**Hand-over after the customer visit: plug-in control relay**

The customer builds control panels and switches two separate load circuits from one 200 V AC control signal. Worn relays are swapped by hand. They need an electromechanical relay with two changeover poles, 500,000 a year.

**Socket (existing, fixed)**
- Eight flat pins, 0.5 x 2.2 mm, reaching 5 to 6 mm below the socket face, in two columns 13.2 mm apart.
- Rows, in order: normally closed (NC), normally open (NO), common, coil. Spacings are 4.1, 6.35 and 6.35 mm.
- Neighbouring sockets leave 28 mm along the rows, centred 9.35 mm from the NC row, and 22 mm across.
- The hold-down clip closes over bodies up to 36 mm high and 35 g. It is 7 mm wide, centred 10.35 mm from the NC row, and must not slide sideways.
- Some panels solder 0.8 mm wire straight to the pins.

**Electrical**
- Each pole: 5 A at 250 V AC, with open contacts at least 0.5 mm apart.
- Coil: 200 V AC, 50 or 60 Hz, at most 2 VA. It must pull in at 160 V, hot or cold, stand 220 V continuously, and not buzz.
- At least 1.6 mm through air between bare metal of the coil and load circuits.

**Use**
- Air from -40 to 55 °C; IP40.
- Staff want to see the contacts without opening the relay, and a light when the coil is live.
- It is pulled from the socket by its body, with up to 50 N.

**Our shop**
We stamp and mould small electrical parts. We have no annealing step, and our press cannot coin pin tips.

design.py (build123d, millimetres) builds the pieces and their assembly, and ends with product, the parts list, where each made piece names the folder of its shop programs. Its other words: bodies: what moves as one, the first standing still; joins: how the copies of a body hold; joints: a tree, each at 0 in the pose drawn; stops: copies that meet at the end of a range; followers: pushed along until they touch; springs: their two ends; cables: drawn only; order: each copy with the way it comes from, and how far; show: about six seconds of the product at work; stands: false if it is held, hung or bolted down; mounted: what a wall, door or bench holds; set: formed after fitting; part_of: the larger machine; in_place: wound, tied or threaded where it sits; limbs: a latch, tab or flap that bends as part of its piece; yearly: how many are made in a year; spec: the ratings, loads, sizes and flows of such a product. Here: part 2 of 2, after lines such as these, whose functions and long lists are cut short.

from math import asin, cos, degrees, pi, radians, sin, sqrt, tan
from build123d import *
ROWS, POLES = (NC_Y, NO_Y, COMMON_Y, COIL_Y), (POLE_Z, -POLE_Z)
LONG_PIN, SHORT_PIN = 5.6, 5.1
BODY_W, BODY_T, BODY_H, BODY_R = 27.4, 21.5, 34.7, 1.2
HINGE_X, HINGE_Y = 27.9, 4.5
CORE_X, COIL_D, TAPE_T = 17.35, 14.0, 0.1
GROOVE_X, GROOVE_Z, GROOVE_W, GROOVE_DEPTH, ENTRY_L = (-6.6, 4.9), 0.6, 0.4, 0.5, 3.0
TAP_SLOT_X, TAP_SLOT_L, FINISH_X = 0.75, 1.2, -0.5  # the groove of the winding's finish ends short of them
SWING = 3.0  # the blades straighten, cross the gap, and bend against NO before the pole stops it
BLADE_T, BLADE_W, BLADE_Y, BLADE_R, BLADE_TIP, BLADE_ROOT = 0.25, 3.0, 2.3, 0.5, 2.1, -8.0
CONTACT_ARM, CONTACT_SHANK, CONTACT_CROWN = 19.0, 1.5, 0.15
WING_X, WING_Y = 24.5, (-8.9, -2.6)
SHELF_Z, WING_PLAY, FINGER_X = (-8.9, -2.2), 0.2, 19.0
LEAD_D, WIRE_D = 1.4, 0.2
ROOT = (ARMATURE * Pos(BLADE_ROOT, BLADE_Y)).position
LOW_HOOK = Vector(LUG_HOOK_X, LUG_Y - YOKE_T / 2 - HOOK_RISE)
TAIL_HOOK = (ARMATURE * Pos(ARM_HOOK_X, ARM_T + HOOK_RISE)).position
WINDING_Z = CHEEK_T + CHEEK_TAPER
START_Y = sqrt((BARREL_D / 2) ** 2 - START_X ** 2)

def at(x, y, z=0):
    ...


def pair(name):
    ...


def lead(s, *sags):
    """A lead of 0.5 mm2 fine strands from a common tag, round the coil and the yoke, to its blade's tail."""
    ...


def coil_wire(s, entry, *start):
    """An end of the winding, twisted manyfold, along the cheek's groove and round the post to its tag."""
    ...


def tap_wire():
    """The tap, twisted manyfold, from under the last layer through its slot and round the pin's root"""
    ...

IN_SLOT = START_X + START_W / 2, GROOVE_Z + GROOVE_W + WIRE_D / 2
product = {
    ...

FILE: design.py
    "joins": [
        ["Cover-1", "Base-1", "snap"],
        *[[f"Contact terminal-{n}", "Base-1", "stake"] for n in (1, 2, 3, 4)],
        *[[f"Fixed contact-{n}", f"Contact terminal-{n}", "stake"] for n in (1, 2, 3, 4)],
        *[[t, "Base-1", "stake"] for t in pair("Common terminal") + pair("Coil terminal")],
        ["Core-1", "Yoke-1", "stake"], ["Shading ring-1", "Core-1", "press"],
        ["Winding-1", "Bobbin-1", "linked"], ["Coil wrap-1", "Winding-1", "glue"],
        ["Carrier rivet-1", "Armature-1", "stake"],
        *[["Blade carrier-1", b, "overmould"] for b in pair("Moving blade")],
        *[[f"Moving contact-{n}", f"Moving blade-{n}", "stake"] for n in (1, 2)],
        ["Lamp holder-1", "Yoke-1", "press"],
        ["Coil solder-1", "Coil terminal-1", "solder"], ["Lamp solder-1", "Coil terminal-2", "solder"],
        ["LED-1", "Coil terminal-2", "solder"], ["LED-1", "Tap pin-1", "solder"], ["Leg solder-1", "LED-1", "solder"],
        ["Bobbin-1", "Tap pin-1", "overmould"], ["Tap solder-1", "Tap pin-1", "solder"],
        *[[f"{joint} solder-{n}", f"{tag}-{n}", "solder"] for n in (1, 2) for joint, tag in (("Lead", "Common terminal"), ("Tail", "Moving blade"))],
    ],
    "joints": [{"name": "pull in", "type": "hinge", "on": "frame", "moves": "armature", "at": at(HINGE_X, HINGE_Y),
                "axis": [0, 0, 1], "range": [0, SWING]}],
    "stops": [*[{"joint": "pull in", "at": 0, "between": [f"Moving contact-{n}", f"Fixed contact-{n}"]} for n in (1, 2)],
              {"joint": "pull in", "at": SWING, "between": ["Armature-1", "Core-1"]}],
    "limbs": [{"name": f"blade {n}", "of": f"Moving blade-{n}", "box": [[-CONTACT_ARM - 3, 0, -BLADE_W], [BLADE_ROOT, 4, BLADE_W]],
               "at": at(ROOT.X, ROOT.Y, z), "axis": [0, 0, -1], "range": [0, SWING], "with": [f"Moving contact-{n}"]}
              for n, z in enumerate(POLES, 1)],
    "followers": [{"joint": f"blade {n}", "between": [f"Moving contact-{n}", f"Fixed contact-{n + 2}"], "toward": -1} for n in (1, 2)],
    "springs": [{"copy": "Return spring-1", "from": ["frame", at(LOW_HOOK.X, LOW_HOOK.Y)], "to": ["armature", at(TAIL_HOOK.X, TAIL_HOOK.Y)]}],
    # Load: common pin, lead, blade, contacts, NC or NO pin. Coil: pin, winding, pin. The panel fuses both.
    # Lamp, across the winding's last 300 turns: tap, its pin, LED, far coil pin. These give it 3.8 V, and their 280 ohms keep it to 12 mA.
    "cables": [lead(1, (CORE_X, -4.4, 0), (HINGE_X - 1, -2.2, 0.55)),
               lead(-1, (12.5, -3.3, 0), (FINGER_X, WING_Y[1] + LEAD_D / 2, 0.1), (HINGE_X - 1, -1.2, 0.45)),
               coil_wire(1, GROOVE_X[1], (IN_SLOT[0], WINDING_Z, START_Y), (*IN_SLOT, START_Y + 0.6), (*IN_SLOT, 6.8)),
               coil_wire(-1, FINISH_X, (FINISH_X - 0.5, WINDING_Z, 6.8)), tap_wire()],
    "order": [
        # The bobbin is moulded round the tap pin, which is not pushed in
        {"group": "coil", "steps": [{"put": ["Bobbin-1"]}, {"put": ["Tap pin-1"], "from": [0, 0, -1], "travel": 4},
                                    {"put": ["Winding-1"], "in_place": "wound"}, {"put": ["Tap solder-1"], "from": [0, 0, -1], "travel": 4},
                                    {"put": ["Coil wrap-1"], "in_place": "wound"}]},
        # The carrier is moulded round the blades, not pushed on
        {"group": "blades", "steps": [{"put": pair("Moving blade")}, {"put": ["Blade carrier-1"], "from": [0, 1, 0], "travel": 8},
                                      {"put": pair("Moving contact"), "from": [0, 1, 0], "travel": 4}]},
        {"group": "armature", "steps": [{"put": ["Armature-1"]},
                                        *[{"put": [p], "from": [sin(radians(SWING)), cos(radians(SWING)), 0], "travel": 12}
                                          for p in ("Insulating film-1", "@blades", "Carrier rivet-1")]]},
        {"group": "magnet", "steps": [{"put": ["Yoke-1"]},
                                      *[{"put": [p], "from": [0, 1, 0], "travel": 22} for p in ("@coil", "Core-1", "Shading ring-1", "@armature")]]},
        *[{"group": f"contact {n}", "steps": [{"put": [f"Contact terminal-{n}"]}, {"put": [f"Fixed contact-{n}"], "from": [0, way, 0], "travel": 4}]}
          for n, way in enumerate((-1, -1, 1, 1), 1)],
        {"group": "lamp", "steps": [{"put": ["Lamp holder-1"]}, {"put": ["LED-1"], "from": [0, 0, -1], "travel": 8}]},
        {"put": ["Base-1"]},
        *[{"put": [f"@contact {n}"], "from": [1, 0, 0], "travel": 20} for n in (1, 2, 3, 4)],
        {"put": pair("Common terminal") + pair("Coil terminal"), "from": [1, 0, 0], "travel": 20},
        {"put": ["@magnet"], "from": [1, 0, 0], "travel": 12},  # still without its spring, so that the blades pass between the contacts
        *[{"put": [p], "from": [-1, 0, 0], "travel": 15} for p in ("Washer-1", "Wave washer-1", "Yoke screw, thread lock-1")],
        {"put": ["Return spring-1"], "from": [0, 0, 1], "travel": 14},  # stretched and hooked on
        {"put": ["@lamp"], "from": [1, 0, 0], "travel": 30},
        # The solder runs on molten, over the ends of leads, legs and coil wires
        {"put": ["Lead solder-1", "Coil solder-1"], "from": [0, 0, 1], "travel": 8},
        {"put": ["Lead solder-2", "Leg solder-1"], "from": [0, 0, -1], "travel": 8},
        {"put": ["Lamp solder-1"], "path": [[0, -0.6, 0], [0, 0, -8]]},
        {"put": pair("Tail solder"), "from": [-0.25, 1, 0], "travel": 6},
        {"put": ["Cover-1"], "from": [1, 0, 0], "travel": 34},
    ],
    "show": [step for _ in range(3) for step in (
        {"light": True, "seconds": 0.2}, {"move": {"pull in": SWING}, "seconds": 0.8},
        {"light": False, "seconds": 0.2}, {"move": {"pull in": 0}, "seconds": 0.8})],
    "stands": False, "part_of": "control panel, in a relay socket",
    "mounted": [f"Contact terminal-{n}" for n in (1, 2, 3, 4)] + pair("Common terminal") + pair("Coil terminal"),
    "spec": {"size": [BODY_H + LONG_PIN, BODY_W, BODY_T], "grams": 28, "volts": 200, "watts": 1.2, "ip": 40, "celsius": [-40, 55],
             "loads": [{"on": "Cover-1", "newtons": 50, "way": [1, 0, 0]}]},  # pulled from its socket by the cover
}
